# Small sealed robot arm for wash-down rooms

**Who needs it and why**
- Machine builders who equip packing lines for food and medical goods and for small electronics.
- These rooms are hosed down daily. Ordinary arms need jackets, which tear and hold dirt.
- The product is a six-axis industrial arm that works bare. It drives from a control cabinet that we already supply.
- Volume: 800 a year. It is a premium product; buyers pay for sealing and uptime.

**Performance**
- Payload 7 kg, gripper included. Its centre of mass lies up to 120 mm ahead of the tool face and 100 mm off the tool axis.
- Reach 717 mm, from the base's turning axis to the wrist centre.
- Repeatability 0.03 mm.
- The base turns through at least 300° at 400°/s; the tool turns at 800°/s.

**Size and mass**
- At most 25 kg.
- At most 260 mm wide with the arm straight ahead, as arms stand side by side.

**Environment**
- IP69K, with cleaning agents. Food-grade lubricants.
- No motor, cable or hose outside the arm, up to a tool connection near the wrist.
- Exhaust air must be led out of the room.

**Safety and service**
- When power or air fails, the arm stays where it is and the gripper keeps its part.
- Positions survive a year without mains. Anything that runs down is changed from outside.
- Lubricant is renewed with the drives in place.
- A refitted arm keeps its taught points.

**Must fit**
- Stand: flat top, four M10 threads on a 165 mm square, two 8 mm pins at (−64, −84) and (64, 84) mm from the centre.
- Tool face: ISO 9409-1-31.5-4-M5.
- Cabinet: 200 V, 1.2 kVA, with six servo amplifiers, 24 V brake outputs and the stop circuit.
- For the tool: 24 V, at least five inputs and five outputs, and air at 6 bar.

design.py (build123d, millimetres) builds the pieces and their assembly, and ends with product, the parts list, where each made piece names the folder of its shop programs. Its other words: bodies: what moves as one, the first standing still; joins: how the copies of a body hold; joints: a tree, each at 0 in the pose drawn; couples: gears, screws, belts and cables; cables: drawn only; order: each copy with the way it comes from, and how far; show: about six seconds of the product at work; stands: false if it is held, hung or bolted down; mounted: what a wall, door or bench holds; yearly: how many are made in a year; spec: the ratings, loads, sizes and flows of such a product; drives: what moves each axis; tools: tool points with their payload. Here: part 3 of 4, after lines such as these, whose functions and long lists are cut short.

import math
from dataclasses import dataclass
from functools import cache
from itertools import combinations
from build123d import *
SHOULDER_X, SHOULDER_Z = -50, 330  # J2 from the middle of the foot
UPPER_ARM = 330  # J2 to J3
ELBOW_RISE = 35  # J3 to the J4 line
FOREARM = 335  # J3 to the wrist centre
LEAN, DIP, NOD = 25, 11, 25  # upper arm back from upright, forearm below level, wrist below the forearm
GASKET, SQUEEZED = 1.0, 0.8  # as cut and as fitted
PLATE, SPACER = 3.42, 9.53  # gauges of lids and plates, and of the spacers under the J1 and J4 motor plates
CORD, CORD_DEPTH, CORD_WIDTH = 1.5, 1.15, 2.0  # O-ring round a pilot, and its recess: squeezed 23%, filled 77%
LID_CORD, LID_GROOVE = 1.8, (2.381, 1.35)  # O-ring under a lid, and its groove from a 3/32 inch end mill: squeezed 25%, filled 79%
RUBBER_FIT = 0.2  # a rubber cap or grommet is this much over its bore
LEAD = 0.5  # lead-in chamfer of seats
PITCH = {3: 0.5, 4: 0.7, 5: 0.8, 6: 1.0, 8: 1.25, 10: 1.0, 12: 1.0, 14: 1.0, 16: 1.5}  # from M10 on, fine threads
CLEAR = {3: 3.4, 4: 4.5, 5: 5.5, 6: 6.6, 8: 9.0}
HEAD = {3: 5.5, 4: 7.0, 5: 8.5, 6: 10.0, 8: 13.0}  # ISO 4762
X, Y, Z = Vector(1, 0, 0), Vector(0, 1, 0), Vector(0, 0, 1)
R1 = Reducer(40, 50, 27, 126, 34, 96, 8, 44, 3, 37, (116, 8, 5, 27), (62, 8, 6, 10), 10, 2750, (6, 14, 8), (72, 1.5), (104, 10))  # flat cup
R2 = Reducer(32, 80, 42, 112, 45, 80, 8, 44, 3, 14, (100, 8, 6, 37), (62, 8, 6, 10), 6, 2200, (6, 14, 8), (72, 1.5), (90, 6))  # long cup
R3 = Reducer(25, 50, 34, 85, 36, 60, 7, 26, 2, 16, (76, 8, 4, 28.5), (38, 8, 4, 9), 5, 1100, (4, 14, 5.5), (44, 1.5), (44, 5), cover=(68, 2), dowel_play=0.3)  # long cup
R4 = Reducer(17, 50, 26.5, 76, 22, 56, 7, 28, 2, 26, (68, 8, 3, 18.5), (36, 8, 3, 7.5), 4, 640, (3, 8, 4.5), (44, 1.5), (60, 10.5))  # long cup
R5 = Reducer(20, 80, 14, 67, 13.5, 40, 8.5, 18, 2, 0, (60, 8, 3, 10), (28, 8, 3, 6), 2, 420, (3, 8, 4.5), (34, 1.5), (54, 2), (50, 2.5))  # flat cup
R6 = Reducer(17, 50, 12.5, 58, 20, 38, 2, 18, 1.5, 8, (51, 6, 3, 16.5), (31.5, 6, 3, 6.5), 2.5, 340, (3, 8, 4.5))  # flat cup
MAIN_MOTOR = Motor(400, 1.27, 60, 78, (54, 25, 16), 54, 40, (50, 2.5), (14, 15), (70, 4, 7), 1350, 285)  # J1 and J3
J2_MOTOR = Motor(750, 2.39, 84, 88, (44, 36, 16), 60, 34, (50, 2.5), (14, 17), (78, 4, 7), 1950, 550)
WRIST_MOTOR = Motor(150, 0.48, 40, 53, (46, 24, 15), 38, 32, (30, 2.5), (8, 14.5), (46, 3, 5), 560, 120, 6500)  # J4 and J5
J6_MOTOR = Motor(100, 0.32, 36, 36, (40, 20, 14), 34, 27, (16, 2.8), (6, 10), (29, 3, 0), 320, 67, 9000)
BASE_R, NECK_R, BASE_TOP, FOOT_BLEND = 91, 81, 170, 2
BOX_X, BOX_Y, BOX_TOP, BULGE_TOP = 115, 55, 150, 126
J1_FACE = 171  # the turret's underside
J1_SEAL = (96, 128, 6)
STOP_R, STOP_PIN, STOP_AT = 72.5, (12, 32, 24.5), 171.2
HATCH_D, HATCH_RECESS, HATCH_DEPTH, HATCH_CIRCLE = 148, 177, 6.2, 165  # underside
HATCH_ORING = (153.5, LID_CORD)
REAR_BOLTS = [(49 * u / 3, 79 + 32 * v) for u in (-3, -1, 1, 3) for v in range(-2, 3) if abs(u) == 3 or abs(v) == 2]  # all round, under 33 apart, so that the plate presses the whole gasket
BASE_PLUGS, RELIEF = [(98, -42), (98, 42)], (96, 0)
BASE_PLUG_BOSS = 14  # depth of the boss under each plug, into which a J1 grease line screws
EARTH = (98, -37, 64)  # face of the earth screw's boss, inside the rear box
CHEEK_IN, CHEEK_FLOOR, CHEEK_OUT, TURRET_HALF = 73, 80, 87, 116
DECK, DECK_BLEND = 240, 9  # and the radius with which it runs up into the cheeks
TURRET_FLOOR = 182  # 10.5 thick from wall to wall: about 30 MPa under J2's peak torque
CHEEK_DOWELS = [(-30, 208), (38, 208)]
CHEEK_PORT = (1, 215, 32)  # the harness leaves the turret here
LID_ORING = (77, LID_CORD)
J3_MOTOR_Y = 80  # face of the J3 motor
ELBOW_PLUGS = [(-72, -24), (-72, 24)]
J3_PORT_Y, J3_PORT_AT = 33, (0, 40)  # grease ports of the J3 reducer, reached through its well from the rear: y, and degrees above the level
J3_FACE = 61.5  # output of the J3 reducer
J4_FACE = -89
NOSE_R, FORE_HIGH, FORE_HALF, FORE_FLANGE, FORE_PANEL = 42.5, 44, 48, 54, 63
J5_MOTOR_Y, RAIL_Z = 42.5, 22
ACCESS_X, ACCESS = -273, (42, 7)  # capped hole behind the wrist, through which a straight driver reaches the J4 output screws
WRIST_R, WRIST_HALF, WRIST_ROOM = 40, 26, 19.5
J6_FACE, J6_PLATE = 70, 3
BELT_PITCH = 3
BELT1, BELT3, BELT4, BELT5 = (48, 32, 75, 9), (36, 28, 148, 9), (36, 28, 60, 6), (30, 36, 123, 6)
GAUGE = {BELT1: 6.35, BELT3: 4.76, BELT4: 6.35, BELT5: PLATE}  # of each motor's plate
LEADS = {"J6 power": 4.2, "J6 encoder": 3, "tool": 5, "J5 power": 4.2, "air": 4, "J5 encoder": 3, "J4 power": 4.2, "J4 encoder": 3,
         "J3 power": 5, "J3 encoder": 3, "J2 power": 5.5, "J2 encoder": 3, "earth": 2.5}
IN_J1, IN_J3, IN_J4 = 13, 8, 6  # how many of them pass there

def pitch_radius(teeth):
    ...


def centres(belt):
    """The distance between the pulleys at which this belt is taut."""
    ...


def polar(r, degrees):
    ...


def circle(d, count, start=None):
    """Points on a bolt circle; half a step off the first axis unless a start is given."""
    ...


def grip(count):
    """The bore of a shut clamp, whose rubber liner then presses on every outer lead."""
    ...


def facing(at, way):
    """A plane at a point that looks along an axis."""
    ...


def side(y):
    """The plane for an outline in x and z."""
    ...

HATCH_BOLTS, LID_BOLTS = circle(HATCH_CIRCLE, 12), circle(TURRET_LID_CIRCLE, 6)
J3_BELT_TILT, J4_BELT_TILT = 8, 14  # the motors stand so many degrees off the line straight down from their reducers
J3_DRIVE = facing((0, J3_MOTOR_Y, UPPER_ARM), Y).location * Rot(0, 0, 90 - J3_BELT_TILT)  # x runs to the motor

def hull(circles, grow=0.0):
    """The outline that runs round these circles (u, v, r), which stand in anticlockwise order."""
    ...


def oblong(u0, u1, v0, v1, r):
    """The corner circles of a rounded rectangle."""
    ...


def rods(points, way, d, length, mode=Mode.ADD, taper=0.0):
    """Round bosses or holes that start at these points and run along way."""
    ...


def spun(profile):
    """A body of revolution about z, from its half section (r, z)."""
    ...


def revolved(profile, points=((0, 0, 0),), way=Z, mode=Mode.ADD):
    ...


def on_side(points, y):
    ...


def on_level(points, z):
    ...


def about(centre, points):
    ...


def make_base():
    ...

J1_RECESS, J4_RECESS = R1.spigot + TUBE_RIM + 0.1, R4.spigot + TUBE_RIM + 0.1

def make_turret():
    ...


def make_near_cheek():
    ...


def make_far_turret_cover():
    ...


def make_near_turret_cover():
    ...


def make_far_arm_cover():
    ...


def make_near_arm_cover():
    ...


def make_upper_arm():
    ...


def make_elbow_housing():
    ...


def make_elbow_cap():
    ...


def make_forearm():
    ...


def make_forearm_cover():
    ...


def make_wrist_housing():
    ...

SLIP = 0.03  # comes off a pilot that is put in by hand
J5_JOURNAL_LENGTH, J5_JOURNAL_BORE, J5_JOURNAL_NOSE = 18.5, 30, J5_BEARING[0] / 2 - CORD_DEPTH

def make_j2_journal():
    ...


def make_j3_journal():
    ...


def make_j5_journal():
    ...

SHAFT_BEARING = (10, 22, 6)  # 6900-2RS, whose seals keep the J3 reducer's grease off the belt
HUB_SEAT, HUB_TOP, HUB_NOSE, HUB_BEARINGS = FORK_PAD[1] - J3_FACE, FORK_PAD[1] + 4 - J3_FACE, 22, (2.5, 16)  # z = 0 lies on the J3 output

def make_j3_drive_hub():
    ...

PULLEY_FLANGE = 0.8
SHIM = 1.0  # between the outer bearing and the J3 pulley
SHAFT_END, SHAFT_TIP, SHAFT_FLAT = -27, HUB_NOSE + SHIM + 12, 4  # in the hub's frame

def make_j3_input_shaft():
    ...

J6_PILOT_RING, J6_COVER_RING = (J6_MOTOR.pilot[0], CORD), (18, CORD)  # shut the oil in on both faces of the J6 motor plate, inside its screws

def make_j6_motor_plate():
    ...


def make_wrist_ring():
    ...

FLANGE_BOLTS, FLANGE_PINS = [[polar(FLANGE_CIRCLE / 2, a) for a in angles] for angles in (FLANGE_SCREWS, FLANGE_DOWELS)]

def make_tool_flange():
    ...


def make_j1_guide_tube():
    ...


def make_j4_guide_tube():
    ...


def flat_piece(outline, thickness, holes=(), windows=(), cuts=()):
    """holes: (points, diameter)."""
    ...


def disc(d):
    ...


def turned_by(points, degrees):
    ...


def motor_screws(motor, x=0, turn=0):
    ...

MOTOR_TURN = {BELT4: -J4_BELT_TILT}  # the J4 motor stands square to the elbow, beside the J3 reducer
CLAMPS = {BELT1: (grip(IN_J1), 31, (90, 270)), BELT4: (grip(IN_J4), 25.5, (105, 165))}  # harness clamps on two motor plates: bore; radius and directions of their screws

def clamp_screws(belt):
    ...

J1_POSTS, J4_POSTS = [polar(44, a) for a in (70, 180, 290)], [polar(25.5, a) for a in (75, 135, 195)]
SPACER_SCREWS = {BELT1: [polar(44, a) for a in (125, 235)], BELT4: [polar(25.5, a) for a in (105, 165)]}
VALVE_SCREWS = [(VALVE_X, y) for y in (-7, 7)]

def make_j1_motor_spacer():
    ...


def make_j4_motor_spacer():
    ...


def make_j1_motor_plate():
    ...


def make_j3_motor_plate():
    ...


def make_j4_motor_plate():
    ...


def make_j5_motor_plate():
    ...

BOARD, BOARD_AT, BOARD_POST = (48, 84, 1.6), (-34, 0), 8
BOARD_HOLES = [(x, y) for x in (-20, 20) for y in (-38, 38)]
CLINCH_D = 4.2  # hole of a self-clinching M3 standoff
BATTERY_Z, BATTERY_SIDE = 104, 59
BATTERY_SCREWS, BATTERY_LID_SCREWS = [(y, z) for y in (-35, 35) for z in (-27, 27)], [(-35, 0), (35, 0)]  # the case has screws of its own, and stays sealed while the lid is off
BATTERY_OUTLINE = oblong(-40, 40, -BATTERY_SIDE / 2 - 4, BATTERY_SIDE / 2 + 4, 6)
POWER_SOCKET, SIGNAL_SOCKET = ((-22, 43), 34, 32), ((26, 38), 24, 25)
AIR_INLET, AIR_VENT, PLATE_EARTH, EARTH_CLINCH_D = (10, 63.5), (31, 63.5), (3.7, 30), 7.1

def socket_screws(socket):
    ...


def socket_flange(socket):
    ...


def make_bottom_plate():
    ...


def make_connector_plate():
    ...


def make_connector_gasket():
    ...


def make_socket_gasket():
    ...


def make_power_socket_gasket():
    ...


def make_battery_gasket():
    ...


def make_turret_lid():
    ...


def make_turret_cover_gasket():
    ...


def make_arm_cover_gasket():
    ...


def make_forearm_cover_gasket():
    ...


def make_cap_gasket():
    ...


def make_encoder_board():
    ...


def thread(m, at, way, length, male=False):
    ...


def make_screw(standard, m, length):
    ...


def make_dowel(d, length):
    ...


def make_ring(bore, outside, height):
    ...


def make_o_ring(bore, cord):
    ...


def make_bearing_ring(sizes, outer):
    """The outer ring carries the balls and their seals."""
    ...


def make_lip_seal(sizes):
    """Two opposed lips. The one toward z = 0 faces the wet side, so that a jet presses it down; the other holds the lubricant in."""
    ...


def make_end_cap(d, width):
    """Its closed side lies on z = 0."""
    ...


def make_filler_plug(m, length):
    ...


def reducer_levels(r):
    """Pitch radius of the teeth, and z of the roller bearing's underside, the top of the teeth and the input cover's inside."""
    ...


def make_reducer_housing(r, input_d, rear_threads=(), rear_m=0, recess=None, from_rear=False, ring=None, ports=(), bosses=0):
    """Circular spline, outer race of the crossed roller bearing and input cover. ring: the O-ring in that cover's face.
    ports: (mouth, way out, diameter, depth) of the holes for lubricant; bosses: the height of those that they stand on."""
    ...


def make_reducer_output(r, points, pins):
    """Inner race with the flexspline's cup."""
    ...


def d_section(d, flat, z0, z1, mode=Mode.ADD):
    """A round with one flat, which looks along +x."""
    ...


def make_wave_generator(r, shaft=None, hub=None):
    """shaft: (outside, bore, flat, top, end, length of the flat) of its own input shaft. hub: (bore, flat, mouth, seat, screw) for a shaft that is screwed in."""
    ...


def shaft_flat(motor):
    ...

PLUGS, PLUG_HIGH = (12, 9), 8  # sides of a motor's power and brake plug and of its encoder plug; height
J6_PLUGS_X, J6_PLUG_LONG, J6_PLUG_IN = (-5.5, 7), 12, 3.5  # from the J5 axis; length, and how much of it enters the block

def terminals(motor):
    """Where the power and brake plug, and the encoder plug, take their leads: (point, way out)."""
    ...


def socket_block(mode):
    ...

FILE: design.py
def make_motor_stator(motor):
    (d, m, flange), length = motor.bolts, motor.lengths[0]
    with BuildPart() as stator:
        rods([(0, 0, -length)], Z, motor.corner, length)
        if flange:
            Box(motor.square, motor.square, 2 * length, mode=Mode.INTERSECT)
            notch = 2 * (motor.square / 2 - d / math.sqrt(8) + HEAD[m] / 2 + 0.6)
            with Locations(*on_level(circle(motor.square * math.sqrt(2), 4), -flange)):
                Box(notch, notch, length, align=(Align.CENTER, Align.CENTER, Align.MAX), mode=Mode.SUBTRACT)
        rods(on_level(circle(d, 4), 0), -Z, CLEAR[m] if flange else m, flange or 7, Mode.SUBTRACT)
        rods([(0, 0, 0)], Z, motor.pilot[0] - SLIP, motor.pilot[1])
        rods([(0, 0, -length)], Z, motor.shaft[0] + 0.1, 2 * length, Mode.SUBTRACT)
        rods([(0, 0, 4 - length)], Z, 0.5 * motor.square + 1, length - 12, Mode.SUBTRACT)
        if motor is J6_MOTOR:
            socket_block(Mode.SUBTRACT)
    return stator.part


def make_motor_rotor(motor, end_screw=0):
    stator, brake, _ = motor.lengths
    with BuildPart() as rotor:
        rods([(0, 0, -stator - brake - 4)], Z, motor.shaft[0], stator + brake + 4 + motor.pilot[1] + 0.5)
        d_section(motor.shaft[0], shaft_flat(motor), motor.pilot[1] + 0.5, motor.shaft[1])
        rods([(0, 0, 5 - stator)], Z, 0.5 * motor.square, stator - 14)
        if end_screw:
            rods([(0, 0, motor.shaft[1])], -Z, end_screw, 2.5 * end_screw, Mode.SUBTRACT)
    return rotor.part


def plug(terminal, size, length=PLUG_HIGH, mode=Mode.ADD):
    with Locations(facing(*terminal)):
        Box(size, size, length, align=(Align.CENTER, Align.CENTER, Align.MAX), mode=mode)


def make_j6_plug(size):
    """Its lead leaves at z = 0."""
    with BuildPart() as part:
        plug(((0, 0, 0), Z), size, J6_PLUG_LONG)
    return part.part


def make_motor_brake(motor):
    stator, brake, _ = motor.lengths
    with BuildPart() as part:
        rods([(0, 0, -stator)], -Z, motor.brake_d, brake)
        rods([(0, 0, -stator)], -Z, motor.shaft[0] + 1, brake, Mode.SUBTRACT)
        if motor is J6_MOTOR:
            socket_block(Mode.ADD)
            for terminal, size in zip(terminals(motor), PLUGS):
                plug(terminal, size, J6_PLUG_LONG, Mode.SUBTRACT)
        else:
            plug(terminals(motor)[0], PLUGS[0])
    return part.part


def make_motor_encoder(motor):
    stator, brake, encoder = motor.lengths
    r, top = motor.encoder_d / 2, -stator - brake
    with BuildPart() as part:
        revolved([(motor.shaft[0] / 2 + 0.5, top), (r, top), (r, top - encoder + 2), (r - 2, top - encoder), (0, top - encoder), (0, top - 5), (motor.shaft[0] / 2 + 0.5, top - 5)])
        if motor is not J6_MOTOR:
            plug(terminals(motor)[1], PLUGS[1])
    return part.part


BELT_LAND, BELT_TOOTH, BELT_BACK = 0.38, 1.15, 0.8  # 3GT


def pulley_width(belt):
    return belt[3] + 1 + 2 * PULLEY_FLANGE


def make_pulley(teeth, bore, flat, belt, flanged):
    """The flat of its bore carries the torque; the set screw takes up the play."""
    tip, width = pitch_radius(teeth) - BELT_LAND - 0.03, pulley_width(belt)
    groove = [(tip, -1.1), (tip - BELT_TOOTH - 0.1, -0.6), (tip - BELT_TOOTH - 0.1, 0.6), (tip, 1.1)]
    with BuildSketch() as toothed:
        Polygon(*[polar(r, 360 * k / teeth + math.degrees(u / tip)) for k in range(teeth) for r, u in groove], align=None)
    with BuildPart() as pulley:
        extrude(toothed.sketch, amount=width)
        if flanged:
            rods([(0, 0, 0), (0, 0, width - PULLEY_FLANGE)], Z, 2 * tip + 2.2, PULLEY_FLANGE)
        d_section(bore, flat + SLIP, 0, width, Mode.SUBTRACT)
        rods([(0, 0, width / 2)], X, 3, tip + 1, Mode.SUBTRACT)
    return pulley.part


def belt_line(belt, s):
    """The point of the pitch line s along the belt from the reducer's pulley, and the way out there in degrees."""
    c, r1, r2 = centres(belt), pitch_radius(belt[0]), pitch_radius(belt[1])
    slant = math.acos((r1 - r2) / c)
    run = c * math.sin(slant)
    for centre, r, start, wrap, ahead in ((0, r1, slant, 0, run), (c, r2, slant, 2 * slant, run), (0, r1, -slant, 2 * (math.pi - slant), math.inf)):
        turn = min(s / r, wrap)
        s -= turn * r
        if s <= ahead:
            a = start - turn
            return Vector(centre + r * math.cos(a) + s * math.sin(a), r * math.sin(a) - s * math.cos(a)), math.degrees(a)
        s -= ahead


def make_belt(belt):
    c, r1, r2 = centres(belt), pitch_radius(belt[0]), pitch_radius(belt[1])
    inside = []
    for k in range(belt[2]):
        for u, depth in ((-0.95, 0), (-0.45, BELT_TOOTH), (0.45, BELT_TOOTH), (0.95, 0)):
            p, a = belt_line(belt, (k * BELT_PITCH + u) % (belt[2] * BELT_PITCH))
            inside.append(p - Vector(*polar(BELT_LAND + depth, a)))
    with BuildPart() as part:
        extrude(Face(hull([(0, 0, r1), (c, 0, r2)], BELT_BACK).outer_wire(), [Wire.make_polygon(inside)]), amount=belt[3], dir=Z)
    return part.part


def make_clinch_standoff(m, d, length):
    """Blind, so that no water passes."""
    return spun([(0, 0), (d / 2 + 0.02, 0), (d / 2 + 0.02, length), (m / 2, length), (m / 2, length - 2 * m), (0, length - 2 * m)])


EARTH_POST = 12
CLIP_SIZES = {"Harness clip": (grip(IN_J1), 16), "Fork clip": (grip(IN_J3), 16), "Lead clip": (grip(IN_J4), 13), "Elbow clip": (7, 9)}  # bore, reach
CLIP_FOOT, CLIP_NUT = 1.5, 4


def clip_loop(name):
    bore, reach = CLIP_SIZES[name]
    return reach, 0, bore / 2 + CLIP_FOOT


def make_harness_clip(name):
    """The loop lies beside the screw along x, and is open along y. The screw draws it shut; the forearm's clip carries its own nut."""
    bore, reach = CLIP_SIZES[name]
    centre = Vector(clip_loop(name)) - Y * 5
    with BuildPart() as clip:
        with Locations((-5, 0, 0)):
            Box(reach + 3, 10, CLIP_FOOT, align=(Align.MIN, Align.CENTER, Align.MIN))
        rods([centre], Y, bore + 2.8, 10)
        rods([centre], Y, bore, 10, Mode.SUBTRACT)
        if name == "Lead clip":
            rods([(0, 0, 0)], Z, 6, CLIP_NUT)
        rods([(0, 0, 0)], Z, 3 if name == "Lead clip" else CLEAR[3], CLIP_NUT, Mode.SUBTRACT)
    return clip.part


CLAMP_HIGH, CLAMP_LUG = 9, 4.5


def clamp_pinch(belt):
    """Where the head of the screw bears that draws a clamp's slit shut; it looks along y."""
    return Vector(-CLAMPS[belt][0] / 2 - 5.5, CLAMP_LUG, 5.5) if belt is BELT1 else Vector(CLAMPS[belt][0] / 2 + 5.5, CLAMP_LUG, 5.5)


def make_harness_clamp(belt):
    """A rubber-lined collar on two ears, slit along x."""
    bore, pinch = CLAMPS[belt][0], clamp_pinch(belt)
    ears = [(x, -y) for x, y in clamp_screws(belt)]
    with BuildPart() as clamp:
        for ear in ears:
            extrude(hull([(0, 0, bore / 2 + 2), (*ear, 3.5)]), amount=2, dir=Z)
        rods([(0, 0, 0)], Z, bore + 5, CLAMP_HIGH)
        with Locations((pinch.X, 0, 0)):
            Box(8, 2 * CLAMP_LUG, CLAMP_HIGH, align=(Align.CENTER, Align.CENTER, Align.MIN))
            Box(16, 1, 2 * CLAMP_HIGH, mode=Mode.SUBTRACT)
        rods([(0, 0, 0)], Z, bore, CLAMP_HIGH, Mode.SUBTRACT)
        rods(on_level(ears, 0), Z, CLEAR[3], 2, Mode.SUBTRACT)
        rods([pinch], -Y, 3, 2 * CLAMP_LUG, Mode.SUBTRACT)
        rods([pinch], -Y, CLEAR[3], CLAMP_LUG, Mode.SUBTRACT)
    return clamp.part


def make_port_bush():
    """Lines the way from the turret into its cheek; its collar lies below z = 0."""
    r, neck = CHEEK_PORT[2] / 2, CHEEK_FLOOR - CHEEK_IN
    return spun([(r - 1.5, -1.5), (r + 2, -1.5), (r + 2, 0), (r + 0.02, 0), (r + 0.02, neck - 1), (r - 1, neck), (r - 1, 16), (r - 2, 16), (r - 3, 15), (r - 3, 0)])


GRIP_LENGTH, GRIP_FIT = 8, 0.3  # of the rubber that holds a lead ahead of its plug, whose hole is so much under the lead
GROMMET_AT = 15  # the wrist grommet's outer face, from the wrist's side
COLLAR_SLIT, TIE = 1.5, (4.8, 1.2)


def make_wrist_grommet():
    """Grips the two J6 leads in line with their plugs."""
    with BuildPart() as grommet:
        rods([(0, 0, 0)], Z, J5_JOURNAL_BORE + RUBBER_FIT, GRIP_LENGTH)
        for x, lead in zip(J6_PLUGS_X, ("J6 power", "J6 encoder")):
            rods([(x, 0, 0)], Z, LEADS[lead] - GRIP_FIT, GRIP_LENGTH, Mode.SUBTRACT)
    return grommet.part


def make_j2_harness_collar():
    """Lies round the J2 encoder, on the two plugs. Their leads are slipped into its holes through slits from the bore; the other ten lie on its rim."""
    holes = [([(at.X, 0)], LEADS[lead] - GRIP_FIT) for (at, _), lead in zip(terminals(J2_MOTOR), ("J2 power", "J2 encoder"))]
    with BuildSketch() as bore:
        Circle((J2_MOTOR.encoder_d - 2 * RUBBER_FIT) / 2)
        Polygon(*[(points[0][0], s * COLLAR_SLIT / 2) for s in (-1, 1) for points, _ in holes[::s]], align=None)
    return flat_piece(disc(J2_MOTOR.brake_d), GRIP_LENGTH, holes, [bore.sketch])


def make_cable_tie():
    """As drawn tight round the collar and the leads, which lie toward -y."""
    loop = [(0, 0, J2_MOTOR.brake_d / 2 - 0.1), (0, -10, 24.8)]
    with BuildPart() as tie:
        extrude(hull(loop, TIE[1]), amount=TIE[0] / 2, both=True)
        with Locations((0, loop[0][2], 0)):
            Box(8, 5, 7.5, align=(Align.CENTER, Align.MIN, Align.CENTER))
        extrude(hull(loop), amount=TIE[0], both=True, mode=Mode.SUBTRACT)
    return tie.part


LUG_T, LUG_REACH = 0.8, 16


def make_ring_terminal():
    """Its barrel points along x."""
    with BuildPart() as lug:
        extrude(hull([(0, 0, 4), (9, 0, 1.5)]), amount=LUG_T, dir=Z)
        rods([(8, 0, 2)], X, 3.8, LUG_REACH - 8)
        rods([(0, 0, 0)], Z, 4.3, LUG_T, Mode.SUBTRACT)
    return lug.part


def make_thin_nut(m, across, height):
    with BuildSketch() as hexagon:
        RegularPolygon(across / 2, 6, major_radius=False)
        Circle(m / 2, mode=Mode.SUBTRACT)
    with BuildPart() as nut:
        extrude(hexagon.sketch, amount=height)
    return nut.part


CELL_D, CELL_L = 26, 50  # LR14
CELLS = [(x, y) for x in (-13.5, 13.5) for y in (-13.5, 13.5)]
BATTERY_DEPTH, BATTERY_FLANGE, BATTERY_EAR = 35, 6, 3
BATTERY_BODY = oblong(-BATTERY_SIDE / 2, BATTERY_SIDE / 2, -BATTERY_SIDE / 2, BATTERY_SIDE / 2, 15)


def make_battery_case():
    """z = 0 is the underside of its flange, which has two blind inserts for the lid."""
    with BuildPart() as case:
        extrude(hull(BATTERY_OUTLINE), amount=BATTERY_FLANGE, dir=Z)
        extrude(hull(BATTERY_BODY), amount=BATTERY_DEPTH, dir=-Z)
        rods(on_level(CELLS, BATTERY_FLANGE), -Z, CELL_D + 0.6, BATTERY_DEPTH - 2.5 + BATTERY_FLANGE, Mode.SUBTRACT)
        rods(on_level(BATTERY_SCREWS, 0), Z, CLEAR[3], BATTERY_FLANGE, Mode.SUBTRACT)
        rods(on_level(BATTERY_LID_SCREWS, BATTERY_FLANGE), -Z, 4, BATTERY_FLANGE - 0.5, Mode.SUBTRACT)
    return case.part


def make_battery_lid():
    room = CELL_L + 2.5 - BATTERY_DEPTH - BATTERY_FLANGE
    with BuildPart() as lid:
        extrude(hull([(*p, 5) for p in BATTERY_LID_SCREWS]), amount=BATTERY_EAR, dir=Z)
        extrude(hull(BATTERY_BODY), amount=room + 2.5, dir=Z)
        rods(on_level(CELLS, 0), Z, CELL_D + 0.6, room, Mode.SUBTRACT)
        rods(on_level(BATTERY_LID_SCREWS, 0), Z, CLEAR[4], BATTERY_EAR, Mode.SUBTRACT)
    return lid.part


def make_cell():
    return spun([(0, 0), (CELL_D / 2, 0), (CELL_D / 2, CELL_L - 1.5), (3.5, CELL_L - 1.5), (3.5, CELL_L), (0, CELL_L)])


SOCKET_DEPTH, SOCKET_FLANGE = 11, 5


def make_base_socket(sizes):
    """Its tapped flange lies below z = 0."""
    r = sizes[1] / 2
    with BuildPart() as socket:
        extrude(socket_flange(sizes), amount=SOCKET_FLANGE, dir=-Z)
        revolved([(0, -SOCKET_DEPTH), (r, -SOCKET_DEPTH), (r, 21), (r - LEAD, 22), (0, 22)])
        rods([(0, 0, 10)], Z, 2 * r - 4, 12, Mode.SUBTRACT)
        rods([(0, r - 2, 10)], Z, 2.5, 12, Mode.SUBTRACT)  # keyway
        rods(on_level(circle(1.25 * r, 12) + circle(0.6 * r, 6), 10), Z, 1.5, 7)
        rods(on_level(socket_screws(sizes), 0), -Z, 3, SOCKET_FLANGE, Mode.SUBTRACT)
    return socket.part


FITTING_LENGTH, FITTING_THREAD, FITTING_PORT = 18, 9, 15
SPOUT = Vector(7, 0, 4)  # mouth of a grease elbow


def make_bulkhead(m, bore, port=None):
    """A low socket or push-in fitting that goes in from outside. port: the way that a fitting's inner mouth looks."""
    with BuildSketch() as hexagon:
        RegularPolygon(m / 2 + 1.5, 6, major_radius=False)
    with BuildPart() as fitting:
        extrude(hexagon.sketch, amount=2.5)
        revolved([(0, 0), (m / 2, 0), (m / 2, -FITTING_THREAD), (m / 2 - 1, -FITTING_THREAD), (m / 2 - 1, -FITTING_LENGTH), (0, -FITTING_LENGTH)])
        rods([(0, 0, 2.5)], -Z, bore, 9, Mode.SUBTRACT)
        if port:
            rods([(0, 0, 0)], -Z, 3, FITTING_PORT + 1, Mode.SUBTRACT)
            rods([(0, 0, -FITTING_PORT)], port, 3, m, Mode.SUBTRACT)
    return fitting.part


def make_vent_fitting():
    """Open right through; its collet for the 8 mm tube stands outside."""
    with BuildSketch() as hexagon:
        RegularPolygon(6.5, 6, major_radius=False)
    with BuildPart() as fitting:
        extrude(hexagon.sketch, amount=6)
        revolved([(0, -FITTING_THREAD), (5, -FITTING_THREAD), (5, 3), (6.3, 3), (6.3, 17), (5.5, 17), (5.5, 19), (0, 19)])
        revolved([(0, -FITTING_THREAD), (3, -FITTING_THREAD), (3, 3), (4, 3), (4, 19), (0, 19)], mode=Mode.SUBTRACT)
    return fitting.part


def make_grease_elbow():
    """Its thread lies below z = 0, and its spout looks along x."""
    with BuildPart() as elbow:
        Box(8, 8, 8, align=(Align.CENTER, Align.CENTER, Align.MIN))
        rods([(0, 0, 0)], -Z, 6, 5)
        rods([(0, 0, SPOUT.Z)], X, 7, SPOUT.X)
        rods([SPOUT], -X, 2.5, SPOUT.X + 2, Mode.SUBTRACT)
        rods([(0, 0, SPOUT.Z)], -Z, 3, SPOUT.Z + 5, Mode.SUBTRACT)
    return elbow.part


def make_relief_valve():
    """An umbrella valve in a body with a 10 mm bore. Its swivel tail, for a hose of 16 mm bore, looks along x."""
    with BuildSketch() as hexagon:
        RegularPolygon(10, 6, major_radius=False)
    with BuildPart() as valve:
        extrude(hexagon.sketch, amount=2.5)
        revolved([(0, -FITTING_THREAD), (8, -FITTING_THREAD), (8, 2.5), (9.5, 2.5), (9.5, 19.5), (9, 20), (0, 20)])
        rods([(0, 0, 11)], X, 16, 45)
        rods([(0, 0, 2)], -Z, 10, 2 + FITTING_THREAD, Mode.SUBTRACT)
        rods([(0, 0, 11)], X, 13, 46, Mode.SUBTRACT)
    return valve.part


VALVE_LENGTH = 42


def make_valve_block():
    """Hangs below z = 0, with its ports and its plug at the far end."""
    with BuildPart() as block:
        Box(19, 34, 12, align=(Align.CENTER, Align.CENTER, Align.MAX))
        with Locations((0, -8.5, -12), (0, 8.5, -12)):
            Box(17, 15, VALVE_LENGTH - 12, align=(Align.CENTER, Align.CENTER, Align.MAX))
        rods([(0, y, 0) for _, y in VALVE_SCREWS], -Z, 3, 7, Mode.SUBTRACT)
    return block.part


FIXED = Location()
ARM = Pos(SHOULDER_X, 0, SHOULDER_Z) * Rot(0, LEAN, 0)
ELBOW = ARM * Pos(0, 0, UPPER_ARM) * Rot(0, -LEAN - DIP, 0)
FORE = ELBOW * Pos(0, 0, ELBOW_RISE)
WRIST = FORE * Pos(-FOREARM, 0, 0) * Rot(0, -NOD, 0)
TOOL = WRIST * Rot(0, -90, 0)  # z runs out through the flange


def frame(link, at, way):
    return link * facing(at, way).location


def point(link, *at):
    return (link * Pos(*at)).position


def heading(link, way):
    return point(link, *way) - link.position


# each reducer's frame; where there is a belt, except at J3, x runs to the motor
U1 = frame(FIXED, (0, 0, J1_FACE), Z)
U2 = frame(ARM, (0, CHEEK_IN, 0), Y)
U3 = frame(ELBOW, (0, J3_FACE, 0), Y)
U4 = frame(FORE, (J4_FACE, 0, 0), -X) * Rot(0, 0, 90 + J4_BELT_TILT)
U5 = frame(FORE, (-FOREARM, WRIST_HALF, 0), -Y)
U6 = TOOL * Pos(0, 0, J6_FACE) * Rot(0, 0, 90)
J4_BOLTS_TURN = 90 + J4_BELT_TILT
# each motor plate's underside, on the reducer's axis
J1_PLATE_Z, J4_PLATE_Z = -R1.seat - R1.tail[1] - SPACER - GAUGE[BELT1], -R4.seat - R4.tail[1] - SPACER - GAUGE[BELT4]
D1 = U1 * Pos(0, 0, J1_PLATE_Z)
D3 = ARM * J3_DRIVE
D4 = U4 * Pos(0, 0, J4_PLATE_Z)
D5 = frame(FORE, (-FOREARM, J5_MOTOR_Y, 0), Y)
U4 = U4 * Rot(0, 0, -J4_BOLTS_TURN)
PULLEY1, PULLEY3, PULLEY4, PULLEY5 = 3.3, J3_FACE + HUB_NOSE + SHIM - J3_MOTOR_Y, 6.7, FORE_HALF + R5.tail[1] + 0.6 - J5_MOTOR_Y  # above the motor's face
MOTORS = {1: D1 * Pos(centres(BELT1), 0, 0) * Rot(0, 0, 180), 2: U2 * Pos(0, 0, -R2.seat - R2.tail[1]), 3: D3 * Pos(centres(BELT3), 0, 0),
          4: D4 * Pos(centres(BELT4), 0, 0) * Rot(0, 0, 180 + MOTOR_TURN[BELT4]), 5: D5 * Pos(centres(BELT5), 0, 0) * Rot(0, 0, 180),
          6: U6 * Pos(0, 0, -R6.seat - J6_PLATE) * Rot(0, 0, 180)}
# the body that carries each reducer's input, and the input's turns for one of the joint
INPUTS = {1: ("base", -R1.ratio), 2: ("upper arm", R2.ratio), 3: ("upper arm", R3.ratio + 1), 4: ("elbow", -R4.ratio), 5: ("forearm", -R5.ratio), 6: ("wrist", -R6.ratio)}

# ================================================================ parts list
WHITE, STAINLESS = "#efefe9 paint", "stainless steel"
PIECES, MAKERS = {}, {}


def made(name, maker, material, finish):
    PIECES[name], MAKERS[name] = {"folder": name.lower().replace(" ", "_"), "material": material, "finish": finish}, maker


def bought(name, what, maker, **more):
    PIECES[name], MAKERS[name] = {"bought": what, **more}, maker
    return name


for name, maker in {"Base": make_base, "Turret": make_turret, "Near cheek": make_near_cheek, "Near turret cover": make_near_turret_cover, "Far turret cover": make_far_turret_cover,
                    "Upper arm": make_upper_arm, "Near arm cover": make_near_arm_cover, "Far arm cover": make_far_arm_cover, "Elbow housing": make_elbow_housing, "Elbow cap": make_elbow_cap,
                    "Forearm": make_forearm, "Forearm cover": make_forearm_cover, "Wrist housing": make_wrist_housing}.items():
    made(name, maker, "aluminium A356", WHITE)
for name, maker in {"J2 journal": make_j2_journal, "J3 journal": make_j3_journal, "J5 journal": make_j5_journal}.items():
    made(name, maker, "aluminium 6061-T6", "grey anodised aluminium")
for name, maker in {"J1 motor plate": make_j1_motor_plate, "J3 motor plate": make_j3_motor_plate, "J4 motor plate": make_j4_motor_plate, "J1 motor spacer": make_j1_motor_spacer,
                    "J4 motor spacer": make_j4_motor_spacer}.items():
    made(name, maker, "aluminium 6061-T6", "aluminium")
made("J5 motor plate", make_j5_motor_plate, "mild steel S235", "zinc steel")
for name, maker in {"Connector gasket": make_connector_gasket, "Power socket gasket": make_power_socket_gasket, "Turret cover gasket": make_turret_cover_gasket,
                    "Arm cover gasket": make_arm_cover_gasket, "Forearm cover gasket": make_forearm_cover_gasket, "Cap gasket": make_cap_gasket,
                    "Socket gasket": make_socket_gasket, "Battery gasket": make_battery_gasket}.items():
    made(name, maker, "rubber FKM", "#c4c4be rubber")
made("Wrist ring", make_wrist_ring, "stainless steel 316", "chrome")  # not plated: polished to a mirror
made("Tool flange", make_tool_flange, "stainless steel 316", "dark grey steel")
made("J3 drive hub", make_j3_drive_hub, "aluminium 6061-T6", "grey anodised aluminium")
made("J3 input shaft", make_j3_input_shaft, "alloy steel 42CrMo4", "bright steel")
made("J6 motor plate", make_j6_motor_plate, "aluminium 6061-T6", "aluminium")
made("J1 guide tube", make_j1_guide_tube, "acetal (POM)", "white plastic")
made("J4 guide tube", make_j4_guide_tube, "acetal (POM)", "white plastic")
made("Bottom plate", make_bottom_plate, "aluminium 5052-H32", WHITE)
made("Connector plate", make_connector_plate, "aluminium 5052-H32", WHITE)
made("Turret lid", make_turret_lid, "aluminium 5052-H32", WHITE)
made("Encoder board", make_encoder_board, "FR4", "green plastic")
made("J2 harness collar", make_j2_harness_collar, "rubber NBR", "black rubber")


def reducer(axis, r, kind, ratings, housing, generator, points=None, pins=None, rear=()):
    """ratings: torque for its nominal life, allowed average and start-stop torque, allowed tilting moment, input speed, and the H1 lubricant that allows it.
    It comes filled and sealed, with a chromed boss for the lip seal."""
    what = f"strain wave reducer, {kind} unit {r.size} with crossed roller bearing, {r.ratio} to 1, " + "{} N m, {} average, {} peak, {} tilting, to {} rpm in {}".format(*ratings)
    points, pins = points or circle(*r.output[:2]), pins or r.pins
    bought(f"J{axis} reducer housing", what, housing, material="alloy steel", finish="grey steel", grams=round(0.58 * r.grams), threads=list(rear))
    filler = [thread(r.bore, (0, 0, r.spigot), -Z, FILLER[r.bore])] if r.bore in FILLER else []
    bought(f"J{axis} reducer output", what, lambda: make_reducer_output(r, points, pins), material="bearing steel", finish="bright steel", grams=round(0.3 * r.grams),
           threads=[thread(r.output[2], p, -Z, r.output[3]) for p in on_level(points, 0)] + filler)
    bought(f"J{axis} wave generator", what, generator, material="bearing steel", finish="bright steel", grams=round(0.12 * r.grams))


def rear_threads(r, points, m):
    return [thread(m, p, Z, r.tail[1] - 0.5) for p in on_level(points, -r.seat - r.tail[1])]


def port_threads(axis):
    return [thread(m, at, -way, min(depth, 8)) for at, way, m, depth in PORTS[axis]]


INPUT1, INPUT4, INPUT5 = (36, 30, 17), (25, 19, 11.7), (8, 0, 3.3)  # the reducers' own input shafts: outside, bore, flat
FILLER = {14: 8, 12: 5, 8: 6, 5: 5}  # thread and length of the plugs that close the bores of J2, J3 and J6 behind their input screws, and the ports of J3 and J5
# Lubricant is renewed with the drives in place. Grease goes in by syringe and drives the old out at a second port: J1 at two plugs on the rear box and through tubes, J3 behind the elbow cap, J4 at two plugs on top of the elbow.
# Oil is drawn off and refilled: J2 under the far turret cover, J5 at two plugs under the far forearm cover, J6 under the tool flange.
J3_PORT_WAYS = [Vector(*polar(1, -a)) for a in J3_PORT_AT]
J4_PORT_WAYS = [Vector(y, -math.sqrt(R4.od ** 2 / 4 - y ** 2)).normalized() for _, y in ELBOW_PLUGS]
J5_PORT_BOSS = 4
PORTS = {1: [(Vector(34.5, y, -R1.seat - R1.tail[1]), -Z, 6, R1.lid) for y in (-26.5, 26.5)],
         3: [(way * (R3.od / 2 - 0.2) + Z * (J3_PORT_Y - J3_FACE), way, 5, 11) for way in J3_PORT_WAYS],
         4: [(way * R4.od / 2 + Z * (J4_FACE - ELBOW_PLUGS[0][0]), way, 4, 17) for way in J4_PORT_WAYS],
         5: [(Vector(*polar(21.5, a), -R5.seat - R5.tail[1] - J5_PORT_BOSS), -Z, 5, J5_PORT_BOSS + R5.lid) for a in (120, 240)]}
J4_THREADS = turned_by(SPACER_SCREWS[BELT4], J4_BOLTS_TURN)
J2_SHAFT_END, J6_SHAFT_END = J2_MOTOR.shaft[1] - R2.seat - R2.tail[1], J6_MOTOR.shaft[1] - R6.seat - J6_PLATE
J2_PILOT_RING = (J2_MOTOR.pilot[0], CORD)  # shuts the oil in at the motor's face
reducer(1, R1, "flat hollow", (96, 137, 281, 450, 4000, "grease"), lambda: make_reducer_housing(R1, INPUT1[0] + 0.1, SPACER_SCREWS[BELT1], 3, ports=PORTS[1]),
        lambda: make_wave_generator(R1, shaft=(*INPUT1, -1, J1_PLATE_Z + PULLEY1, pulley_width(BELT1))), rear=rear_threads(R1, SPACER_SCREWS[BELT1], 3) + port_threads(1))
reducer(2, R2, "high-torque motor-mount", (153, 217, 395, 313, 7000, "oil"), lambda: make_reducer_housing(R2, 24, motor_screws(J2_MOTOR), 4, J2_MOTOR.pilot, ring=J2_PILOT_RING),
        lambda: make_wave_generator(R2, hub=(J2_MOTOR.shaft[0], shaft_flat(J2_MOTOR), reducer_levels(R2)[3] - 2, J2_SHAFT_END, 5)), rear=rear_threads(R2, motor_screws(J2_MOTOR), 4))
reducer(3, R3, "high-torque through-drive", (51, 72, 127, 156, 5600, "grease"), lambda: make_reducer_housing(R3, 12, ports=PORTS[3]),
        lambda: make_wave_generator(R3, hub=(10, SHAFT_FLAT, SHAFT_END + 9, SHAFT_END, 4)), rear=[thread(12, (0, 0, -R3.seat - R3.tail[1]), Z, FILLER[12]), *port_threads(3)])
reducer(4, R4, "high-torque hollow", (21, 34, 44, 120, 7300, "grease"), lambda: make_reducer_housing(R4, INPUT4[0] + 0.1, J4_THREADS, 3, ports=PORTS[4]),
        lambda: make_wave_generator(R4, shaft=(*INPUT4, -1, J4_PLATE_Z + PULLEY4, pulley_width(BELT4))), rear=rear_threads(R4, J4_THREADS, 3))
reducer(5, R5, "flat", (24, 33, 51, 40, 10000, "oil"), lambda: make_reducer_housing(R5, INPUT5[0] + 0.1, from_rear=True, ports=PORTS[5], bosses=J5_PORT_BOSS),
        lambda: make_wave_generator(R5, shaft=(*INPUT5, -18, WRIST_HALF - J5_MOTOR_Y - PULLEY5 - pulley_width(BELT5), pulley_width(BELT5))), rear=port_threads(5))
reducer(6, R6, "flat motor-mount", (11, 18, 23, 41, 10000, "oil"), lambda: make_reducer_housing(R6, 15, ring=J6_COVER_RING),
        lambda: make_wave_generator(R6, hub=(J6_MOTOR.shaft[0], shaft_flat(J6_MOTOR), reducer_levels(R6)[3] - 1, J6_SHAFT_END, 3)), turned_by(FLANGE_BOLTS, -90), turned_by(FLANGE_PINS, -90))
for m, length in FILLER.items():
    bought(f"Filler plug M{m}", f"hexagon socket plug M{m} x {PITCH[m]:g}, {length} long, with thread sealant", lambda m=m, length=length: make_filler_plug(m, length), material="steel", finish="zinc steel",
           threads=[thread(m, (0, 0, 0), -Z, length, True)])

MOTOR_OF = {1: ("Main", MAIN_MOTOR), 2: ("J2", J2_MOTOR), 3: ("Main", MAIN_MOTOR), 4: ("Wrist", WRIST_MOTOR), 5: ("Wrist", WRIST_MOTOR), 6: ("J6", J6_MOTOR)}
END_SCREW = {J2_MOTOR: 5, J6_MOTOR: 3}
for label, motor in dict(MOTOR_OF.values()).items():
    what, m = f"short AC servo motor 200 V {motor.watts} W, {motor.torque} N m, to {motor.rpm} rpm, with shaft seal, 24 V twin-disc spring brake of {motor.torque} N m and 17 bit absolute encoder", END_SCREW.get(motor, 0)
    bare = motor.grams - motor.brake_grams
    bought(f"{label} motor stator", what, lambda motor=motor: make_motor_stator(motor), material="steel", finish="black paint", grams=round(0.71 * bare),
           threads=[] if motor.bolts[2] else [thread(motor.bolts[1], p, -Z, 7) for p in on_level(motor_screws(motor), 0)])
    bought(f"{label} motor rotor", what, lambda motor=motor, m=m: make_motor_rotor(motor, m), material="steel", finish="bright steel", grams=round(0.23 * bare),
           threads=[thread(m, (0, 0, motor.shaft[1]), -Z, 2.5 * m)] if m else [])
    bought(f"{label} motor brake", what, lambda motor=motor: make_motor_brake(motor), material="steel", finish="grey steel", grams=motor.brake_grams)
    bought(f"{label} motor encoder", what, lambda motor=motor: make_motor_encoder(motor), material="PBT", finish="red plastic", grams=round(0.06 * bare))

for name, sizes in {"Board standoff": (3, CLINCH_D, BOARD_POST), "Earth post": (4, EARTH_CLINCH_D, EARTH_POST)}.items():
    bought(name, f"self-clinching standoff M{sizes[0]} x {sizes[2]}, blind thread, stainless", lambda sizes=sizes: make_clinch_standoff(*sizes), material="stainless steel", finish=STAINLESS,
           threads=[thread(sizes[0], (0, 0, sizes[2]), -Z, 2 * sizes[0])])
WASHER = 0.8
bought("Washer", "ISO7089 M4", lambda: make_ring(4.3, 9, WASHER))
BONDED = {3: (3.1, 6.4, 1.2), 4: (4.9, 8.6, 1), 5: (5.7, 9, 1), 6: (6.7, 11, 1)}  # sealing washers: bore, outside, thickness
for m, sizes in BONDED.items():
    bought(f"Sealing washer M{m}", "bonded seal {} x {} x {}, stainless with an FKM lip".format(*sizes), lambda sizes=sizes: make_ring(*sizes), material="stainless steel", finish=STAINLESS)
bought("Earth terminal", "crimped ring terminal M4 with toothed ring, 1.5 mm2", make_ring_terminal, material="copper", finish="tin")
bought("Lock nut", "ISO4035 M10x1", lambda: make_thin_nut(10, 16, 5), finish=STAINLESS)
bought("Shim ring", "shim ring 10 x 13 x 1", lambda: make_ring(10.1, 13, SHIM), material="steel", finish="bright steel")
for name, (bore, _) in CLIP_SIZES.items():
    nut = [thread(3, (0, 0, 0), Z, CLIP_NUT)] if name == "Lead clip" else []
    bought(name, f"P-clip {bore:g} mm, rubber-lined stainless steel, M3" + ", with captive nut" * len(nut), lambda name=name: make_harness_clip(name), material="stainless steel 304", finish=STAINLESS,
           grams=round(bore / 3), threads=nut)

for axis, belt in ((1, BELT1), (4, BELT4)):
    bought(f"J{axis} harness clamp", f"hinged cable clamp {CLAMPS[belt][0]:g} mm, rubber-lined, with a pinch screw and two ears, M3", lambda belt=belt: make_harness_clamp(belt), material="aluminium", finish="black paint",
           threads=[thread(3, clamp_pinch(belt) - Y * (CLAMP_LUG + 0.5), -Y, CLAMP_LUG - 0.5)])
bought("Cable tie", "cable tie {} x 250, heat-stabilised".format(*TIE), make_cable_tie, material="PA66", finish="black plastic")
for name, size, poles in zip(("J6 power plug", "J6 encoder plug"), PLUGS, ("6 poles, 250 V 5 A", "6 poles, 30 V 1 A")):
    bought(name, f"keyed crimp plug, {poles}", lambda size=size: make_j6_plug(size), material="PBT", finish="black plastic")
bought("Port bush", f"press-in cable bush for a {CHEEK_PORT[2]} mm hole, 16 long", make_port_bush, material="PA6", finish="black plastic")
bought("Wrist grommet", f"slit two-hole cable grommet {J5_JOURNAL_BORE} x 8", make_wrist_grommet, material="rubber NBR", finish="black rubber")
bought("Access cap", "bore sealing cap {} x {}, steel under FKM".format(*ACCESS), lambda: make_end_cap(ACCESS[0] + RUBBER_FIT, ACCESS[1]), material="rubber FKM", finish="#c4c4be rubber", grams=14)
bought("Battery case", "sealed panel battery holder for 4 C cells, 6 V", make_battery_case, material="PBT", finish="black plastic", grams=60,
       threads=[thread(4, p, -Z, BATTERY_FLANGE - 0.5) for p in on_level(BATTERY_LID_SCREWS, BATTERY_FLANGE)])
bought("Battery lid", "gasketed lid of the battery holder", make_battery_lid, material="PBT", finish="white plastic", grams=35)
bought("Cell", "alkaline C cell LR14, 1.5 V", make_cell, material="steel", finish="blue paint", grams=68)
for name, sizes, poles, grams in (("Power socket", POWER_SOCKET, "41 poles, 250 V, 15 of 13 A and 26 of 7.5 A", 90), ("Signal socket", SIGNAL_SOCKET, "32 poles, 60 V 2 A", 65)):
    bought(name, f"circular rear-mount flange socket, {poles}, IP69K, keyed", lambda sizes=sizes: make_base_socket(sizes), material="brass", finish="nickel", grams=grams,
           threads=[thread(3, p, -Z, SOCKET_FLANGE) for p in on_level(socket_screws(sizes), 0)])
bought("Tool socket", "flush panel socket M14 x 1, 17 poles, 30 V 1.5 A, IP69K, keyed, with O-ring", lambda: make_bulkhead(14, 10), material="brass", finish="nickel", grams=16,
       threads=[thread(14, (0, 0, 0), -Z, FITTING_THREAD, True)])
bought("Relief valve", "enclosure relief valve M16 x 1.5, opens at 0.1 bar, 10 mm bore, with swivel tail for a hose of 16 mm bore, IP69K, with O-ring", make_relief_valve, material="stainless steel 316", finish="dark grey steel", grams=60,
       threads=[thread(16, (0, 0, 0), -Z, FITTING_THREAD, True)])
for name, kind, port in (("Air fitting", "straight", -Z), ("Air outlet", "elbow", -X)):
    bought(name, f"bulkhead push-in fitting M10 x 1 for 4 mm tube, {kind}, with O-ring, 10 bar", lambda port=port: make_bulkhead(10, 4, port), material="stainless steel 316", finish=STAINLESS, grams=8,
           threads=[thread(10, (0, 0, 0), -Z, FITTING_THREAD, True)])
bought("Vent fitting", "bulkhead push-in fitting M10 x 1 for 8 mm tube, straight, 6 mm bore, with O-ring", make_vent_fitting, material="stainless steel 316", finish=STAINLESS, grams=12,
       threads=[thread(10, (0, 0, 0), -Z, FITTING_THREAD, True)])
bought("Grease elbow", "low swivel push-in elbow M6 for 4 mm tube, with thread sealant, 20 bar", make_grease_elbow, material="brass", finish="nickel", threads=[thread(6, (0, 0, 0), -Z, 5, True)])
bought("Valve block", "5/2 double-solenoid valve that keeps its state, on a manifold with an inlet check valve, 24 V 1 W, 7 bar", make_valve_block, material="aluminium", finish="grey plastic", grams=70, threads=[thread(3, (0, y, 0), -Z, 7) for _, y in VALVE_SCREWS])

# ================================================================ assembly, from the base out
# Every screw inside gets thread locker. With a friction of 0.15, the screws and dowels of each reducer's output hold three times its rated torque or more.
PLACES, BODIES, JOINS, ORDER = {}, {"base": []}, [], []
BENCHES = [ORDER]


def copy_of(piece, body, place):
    PLACES.setdefault(piece, []).append(place)
    BODIES.setdefault(body, []).append(f"{piece}-{len(PLACES[piece])}")
    return BODIES[body][-1]


def step(names, link=FIXED, way=Z, travel=120, path=()):
    """One step of the order: these copies come from way, or along a path, both in the link's frame."""
    route = {"path": [list(heading(link, move)) for move in path]} if path else {"from": list(heading(link, way)), "travel": travel}
    BENCHES[-1].append({"put": names, **route})
    return names


def put(piece, body, place, way=Z, travel=120, path=()):
    """One copy, which comes from way in its own frame."""
    return step([copy_of(piece, body, place)], place, way, travel, path)[0]


def bench():
    BENCHES.append([])


def mount(name, link, way=Z, travel=150, path=()):
    """Closes what was built aside, and puts it in as one."""
    steps = BENCHES.pop()
    BENCHES[-1].append({"group": name, "steps": steps})
    step([f"@{name}"], link, way, travel, path)


def screws(m, length, body, link, points, way=Z, kind="Screw", travel=60, path=()):
    standard, finish = {"Screw": ("ISO4762", "black steel"), "Cover bolt": ("ISO4762", STAINLESS), "Button screw": ("ISO7380", STAINLESS), "Sunk screw": ("ISO10642", "black steel"), "Set screw": ("ISO4026", STAINLESS)}[kind]
    piece = bought(f"{kind} M{m}x{length}", f"{standard} M{m}x{length}", lambda: make_screw(standard, m, length), finish=finish)
    return step([copy_of(piece, body, frame(link, p, way)) for p in points], link, way, travel, path)


def washers(piece, body, link, points, way=Z):
    step([copy_of(piece, body, frame(link, p, way)) for p in points], link, way, 40)


def sealed_screws(m, length, body, link, points, way=Z, kind="Screw", travel=60):
    """Screws on bonded seals, where their holes lead from the wet side to the dry."""
    step([copy_of(f"Sealing washer M{m}", body, frame(link, p, way)) for p in points], link, way, travel)
    screws(m, length, body, link, [Vector(p) + way * BONDED[m][2] for p in points], way, kind, travel)


def dowels(sizes, body, link, points, way, into, **more):
    """sizes: diameter, length, and how deep they are pressed into the face that holds the points."""
    d, length, depth = sizes
    piece = bought(f"Dowel {d}x{length}", f"ISO2338 {d}x{length}", lambda: make_dowel(d, length), **more)
    JOINS.extend([name, into, "press"] for name in step([copy_of(piece, body, frame(link, Vector(p) - way * depth, way)) for p in points], link, way, 40))


def o_ring(sizes, body, place, way=Z):
    put(bought("O-ring {:g}x{:g}".format(*sizes), "ORING {:g}x{:g}".format(*sizes), lambda: make_o_ring(*sizes), material="rubber FKM"), body, place, way, 30)


def output_ring(r, body, place):
    o_ring(r.ring, body, place * Pos(0, 0, -r.ring[1] * CORD_DEPTH / CORD / 2))


def output_dowels(axis, r, body, place, pins=None):
    """Pressed into the bare reducer, through a plate that is bolted to the output's own threads and takes the force, so that none reaches the roller bearing or the cup."""
    dowels(r.dowel, body, place, on_level(pins or r.pins, 0), Z, f"J{axis} reducer output-1")


def seal(sizes, body, place, into, way=-Z):
    piece = bought("Lip seal {}x{}".format(*sizes), "wash-down rotary seal {} x {} x {}, two opposed lips, FKM, turned to size".format(*sizes), lambda: make_lip_seal(sizes), material="rubber FKM", finish="black rubber")
    JOINS.append([put(piece, body, place, way), into, "press"])


def bearing(label, sizes, place, housing, shaft, way=-Z):
    """housing and shaft: (body, copy) that the outer and the inner ring sit on."""
    what = "ball bearing {}-2RS, {} x {} x {}, with H1 grease".format(6900 if sizes == SHAFT_BEARING else 6800 + sizes[0] // 5, *sizes)
    names = []
    for ring, (body, mate) in (("outer", housing), ("inner", shaft)):
        piece = bought(f"{label} bearing {ring} ring", what, lambda ring=ring: make_bearing_ring(sizes, ring == "outer"), material="bearing steel", finish="ground steel")
        names.append(copy_of(piece, body, place))
        JOINS.append([names[-1], mate, "press"])  # only the outer ring is tight; the inner one is a j5 push fit
    step(names, place, way)


def gasket(piece, body, face):
    """face: the face that it lies on, looking out."""
    put(piece, body, face * Pos(0, 0, (SQUEEZED - GASKET) / 2))


def put_reducer(axis, place, housing, output, generator=None, turned=None):
    """On the bench it is held by its output. generator and turned: the frames of the input and of the output, where they stand at an angle to the housing."""
    step([copy_of(f"J{axis} reducer output", output, turned or place), copy_of(f"J{axis} reducer housing", housing, place), copy_of(f"J{axis} wave generator", f"J{axis} input", generator or place)], place)


def bolt_reducer(r, length, body, place, way=Z):
    d, count, m, grip = r.bolts
    screws(m, length, body, place, on_level(circle(d, count), grip - r.seat if way.Z > 0 else -r.boss - grip), way, travel=90)


DRIVEN_BY = {}


def put_motor(axis, body, rotor_body, rotor=None, way=-Z):
    label, place = MOTOR_OF[axis][0], MOTORS[axis]
    names = [copy_of(f"{label} motor {part}", body, place) for part in ("stator", "brake", "encoder")] + [copy_of(f"{label} motor rotor", rotor_body, rotor or place)]
    DRIVEN_BY[axis] = [names[0], names[-1]]
    step(names, place, way)


def put_pulley(teeth, bore, seat, belt, body, place, way=Z, flanged=True):
    """seat: the height of the shaft's flat over its axis."""
    width, tip = pulley_width(belt), pitch_radius(teeth) - BELT_LAND - BELT_TOOTH
    piece = bought(f"Pulley {teeth}T bore {bore}", f"timing pulley 3GT, {teeth} teeth, {belt[3]} mm belt, D-bore {bore}" + ", no flanges" * (not flanged),
                   lambda: make_pulley(teeth, bore, seat, belt, flanged), material="aluminium 6061", finish="aluminium", threads=[thread(3, (seat, 0, width / 2), X, tip - seat)])
    name, length = put(piece, body, place, way, 40), 3 if tip - seat < 7 else 6
    screws(3, length, body, place, [(seat + length, 0, width / 2)], X, "Set screw", 25)
    return name


def phases(belt):
    """The turn of the reducer's pulley and of the motor's at which their grooves meet the belt's teeth."""
    return [Rot(0, 0, belt_line(belt, k * BELT_PITCH)[1]) for k in (0, math.ceil(centres(belt) / BELT_PITCH) + 1)]


BELT_DRIVES = {}


def belt_motor(axis, belt, body, drive, height):
    """The motor on its plate, with its pulley."""
    motor = MOTOR_OF[axis][1]
    m, flange = motor.bolts[1:]
    rotor = drive * Pos(centres(belt), 0, 0) * phases(belt)[1]
    put(f"J{axis} motor plate", body, drive)
    put_motor(axis, body, f"J{axis} motor", rotor)
    screws(m, 8 if belt is BELT5 else {3: 10, 4: 12}[m], body, MOTORS[axis], on_level(motor_screws(motor), -flange), -Z, travel=110)
    return put_pulley(belt[1], motor.shaft[0], shaft_flat(motor), belt, f"J{axis} motor", rotor * Pos(0, 0, height))


def put_belt(axis, belt, body, drive, height, pulleys):
    piece = bought(f"J{axis} belt", f"timing belt 3GT, {belt[3]} wide, endless, {belt[2] * BELT_PITCH} long", lambda: make_belt(belt), material="rubber CR", finish="black rubber")
    name = copy_of(piece, body, drive * Pos(0, 0, height + PULLEY_FLANGE + 0.5))
    BENCHES[-1].append({"put": [name], "in_place": "wound"})  # endless: slid over its pulleys from their free ends with the motor moved in, then tensioned in the slots
    BELT_DRIVES[axis] = (pulleys, name, drive * Pos(centres(belt), 0, 0))


def put_spacer(axis, belt, body, drive):
    place = drive * Pos(0, 0, GAUGE[belt])
    put(f"J{axis} motor spacer", body, place, -Z)
    screws(3, 16, body, place, on_level(SPACER_SCREWS[belt], 0.09), -Z, "Sunk screw")


def put_clamp(axis, belt, body, drive, path):
    """Drawn shut round the harness at its marked length, and then screwed to the motor's plate."""
    place = drive * Rot(180, 0, 0)
    bench()
    put(f"J{axis} harness clamp", body, place)
    screws(3, 10, body, place, [clamp_pinch(belt)], Y)
    mount(f"J{axis} clamp", drive, path=path)
    screws(3, 6, body, drive, on_level(clamp_screws(belt), -2), -Z, travel=120)


def earth(body, place, travel=60):
    """A terminal on bare metal, under a screw of its own."""
    put("Earth terminal", body, place, travel=travel)
    screws(4, 6, body, place, [(0, 0, LUG_T)], travel=travel)


def put_cover(piece, gasket_piece, body, link, face, way):
    """The gasket's eyes go over the cover's pads, and the two go on as one. face: the gasket's frame."""
    bench()
    name = put(piece, body, link, way)
    step([copy_of(gasket_piece, body, face)], link, -way, 40)
    mount(name.lower(), link, way, 120)


def cover(piece, gasket_piece, body, link, seam, bolts, s, lengths):
    put_cover(piece, gasket_piece, body, link, link * side(s * (seam + SQUEEZED / 2) + GASKET / 2).location, s * Y)
    for head, length in lengths.items():
        screws(4, length, body, link, on_side([b for b in bolts if b[2] == head], s * head), s * Y, "Cover bolt")


# ---------------------------------------------------------------- base and J1
put("Base", "base", FIXED)
sealed_screws(6, 8, "base", FIXED, on_level(BASE_PLUGS, BOX_TOP + 0.5), Z, "Button screw")  # close the J1 grease inlet and outlet
GREASE_LINES = [(frame(FIXED, (*at, BOX_TOP - BASE_PLUG_BOSS), -Z) * Rot(0, 0, 180), frame(U1, *port[:2]) * Rot(0, 0, turn)) for at, port, turn in zip(BASE_PLUGS, PORTS[1], (10, -10))]
for (end, _), inward in zip(GREASE_LINES, (15, -15)):
    step([copy_of("Grease elbow", "base", end)], path=[(0, 0, -15), (0, inward, 0), (60, 0, 0)])
put("Relief valve", "base", Pos(*RELIEF, BOX_TOP + 0.5))
dowels(STOP_PIN, "base", FIXED, [(STOP_R, 0, BASE_TOP)], Z, "Base-1", material="stainless steel 316", finish=STAINLESS)
bench()
put_reducer(1, U1, "base", "turret", U1 * phases(BELT1)[0])
output_dowels(1, R1, "turret", U1)
wheel = put_pulley(BELT1[0], INPUT1[0], INPUT1[2], BELT1, "J1 input", D1 * Pos(0, 0, PULLEY1) * phases(BELT1)[0], -Z, False)
put_spacer(1, BELT1, "base", D1)
for _, end in GREASE_LINES:
    put("Grease elbow", "base", end, travel=40)
mount("J1 reducer", U1)
bolt_reducer(R1, 35, "base", U1)
seal(J1_SEAL, "base", frame(FIXED, (0, 0, BASE_TOP - 0.5), -Z), "Base-1")
bench()
pinion = belt_motor(1, BELT1, "base", D1, PULLEY1)
mount("J1 motor", D1, path=[(0, 0, -5), (-10, 0, 0), (0, 0, -18), (-8, 0, 0), (0, 0, -130)])
put_belt(1, BELT1, "base", D1, PULLEY1, [pinion, wheel])
washers("Washer", "base", D1, on_level(J1_POSTS, 0), -Z)
screws(4, 16, "base", D1, on_level(J1_POSTS, -WASHER), -Z, travel=130)
put_clamp(1, BELT1, "base", D1, [(0, 0, -20), (-8, 0, 0), (0, 0, -100)])
EARTH_PLACE = frame(FIXED, EARTH, X)
earth("base", EARTH_PLACE)

BOTTOM = Pos(0, 0, HATCH_DEPTH - PLATE)
BOARD_PLACE = BOTTOM * Pos(*BOARD_AT, BOARD_POST)
o_ring(HATCH_ORING, "base", Pos(0, 0, HATCH_DEPTH + LID_GROOVE[1] / 2), -Z)
bench()
put("Bottom plate", "base", BOTTOM)
JOINS += [[name, "Bottom plate-1", "press"] for name in step([copy_of("Board standoff", "base", BOTTOM * Pos(*p)) for p in about(BOARD_AT, BOARD_HOLES)], way=-Z, travel=30)]  # clinched: the sheet flows into a groove under the head
put("Encoder board", "base", BOARD_PLACE)
screws(3, 6, "base", BOARD_PLACE, on_level(BOARD_HOLES, BOARD[2]))
mount("bottom plate", BOTTOM, -Z, 60)
screws(4, 10, "base", BOTTOM, on_level(HATCH_BOLTS, 0), -Z, "Button screw")

REAR = frame(FIXED, (BOX_X + SQUEEZED, 0, 0), X)
ON_GASKET = PLATE + SQUEEZED
BATTERY = REAR * Pos(0, BATTERY_Z, ON_GASKET)
gasket("Connector gasket", "base", frame(FIXED, (BOX_X, 0, 0), X))
bench()
put("Connector plate", "base", REAR)
for piece, at in (("Air fitting", AIR_INLET), ("Vent fitting", AIR_VENT)):
    put(piece, "base", REAR * Pos(*at, PLATE))
    put("Lock nut", "base", frame(REAR, (*at, 0), -Z))
JOINS.append([put("Earth post", "base", frame(REAR, (*PLATE_EARTH, PLATE), -Z), -Z), "Connector plate-1", "press"])  # clinched into bare metal
PLATE_EARTH_PLACE = frame(REAR, (*PLATE_EARTH, PLATE - EARTH_POST), -Z) * Rot(0, 0, -90)
for piece, seal_piece, sizes in (("Power socket", "Power socket gasket", POWER_SOCKET), ("Signal socket", "Socket gasket", SIGNAL_SOCKET)):
    gasket(seal_piece, "base", frame(REAR, (*sizes[0], 0), -Z))
    put(piece, "base", REAR * Pos(*sizes[0], -SQUEEZED), -Z)
    sealed_screws(3, 10, "base", REAR, on_level(about(sizes[0], socket_screws(sizes)), PLATE), Z, "Button screw")
earth("base", PLATE_EARTH_PLACE)
mount("connector plate", REAR)
screws(4, 10, "base", REAR, on_level(REAR_BOLTS, PLATE), Z, "Cover bolt")
gasket("Battery gasket", "base", REAR * Pos(0, BATTERY_Z, PLATE))
put("Battery case", "base", BATTERY)
sealed_screws(3, 12, "base", BATTERY, on_level(BATTERY_SCREWS, BATTERY_FLANGE), Z, "Button screw")
step([copy_of("Cell", "base", BATTERY * Pos(*p, 2.5 - BATTERY_DEPTH)) for p in CELLS], BATTERY)
put("Battery lid", "base", BATTERY * Pos(0, 0, BATTERY_FLANGE))
screws(4, 8, "base", BATTERY, on_level(BATTERY_LID_SCREWS, BATTERY_FLANGE + BATTERY_EAR), Z, "Cover bolt")

# ---------------------------------------------------------------- turret and J2
output_ring(R1, "turret", U1)
bench()
put("Turret", "turret", FIXED)
JOINS.append([put("J1 guide tube", "turret", Pos(0, 0, J1_FACE + J1_RECESS), -Z), "Turret-1", "press"])
mount("turret", FIXED)
screws(6, 20, "turret", FIXED, on_level(circle(*R1.output[:2]), TURRET_FLOOR), travel=240)
o_ring(LID_ORING, "turret", Pos(0, 0, DECK - 0.5 - LID_GROOVE[1] / 2))
put("Turret lid", "turret", Pos(0, 0, DECK - 0.5), travel=180)
screws(4, 10, "turret", FIXED, on_level(LID_BOLTS, DECK - 0.5 + PLATE), Z, "Button screw", 180)
dowels((6, 14, 8), "turret", FIXED, on_side(CHEEK_DOWELS, -CHEEK_IN), -Y, "Turret-1")
OUTPUT2 = frame(FIXED, (SHOULDER_X, CHEEK_IN, SHOULDER_Z), Y)
bench()
put("Upper arm", "upper arm", ARM)
bench()
put_reducer(2, U2, "upper arm", "turret", turned=OUTPUT2)
output_dowels(2, R2, "turret", OUTPUT2)
o_ring(J2_PILOT_RING, "upper arm", MOTORS[2] * Pos(0, 0, CORD_DEPTH / 2), -Z)
put_motor(2, "upper arm", "J2 input")
screws(4, 12, "upper arm", MOTORS[2], on_level(motor_screws(J2_MOTOR), -J2_MOTOR.bolts[2]), -Z, travel=110)
screws(5, 12, "J2 input", U2, [(0, 0, J2_SHAFT_END + 3)])
put("Filler plug M14", "turret", OUTPUT2 * Pos(0, 0, R2.spigot))
mount("J2 drive", U2, travel=180)
bolt_reducer(R2, 45, "upper arm", U2)
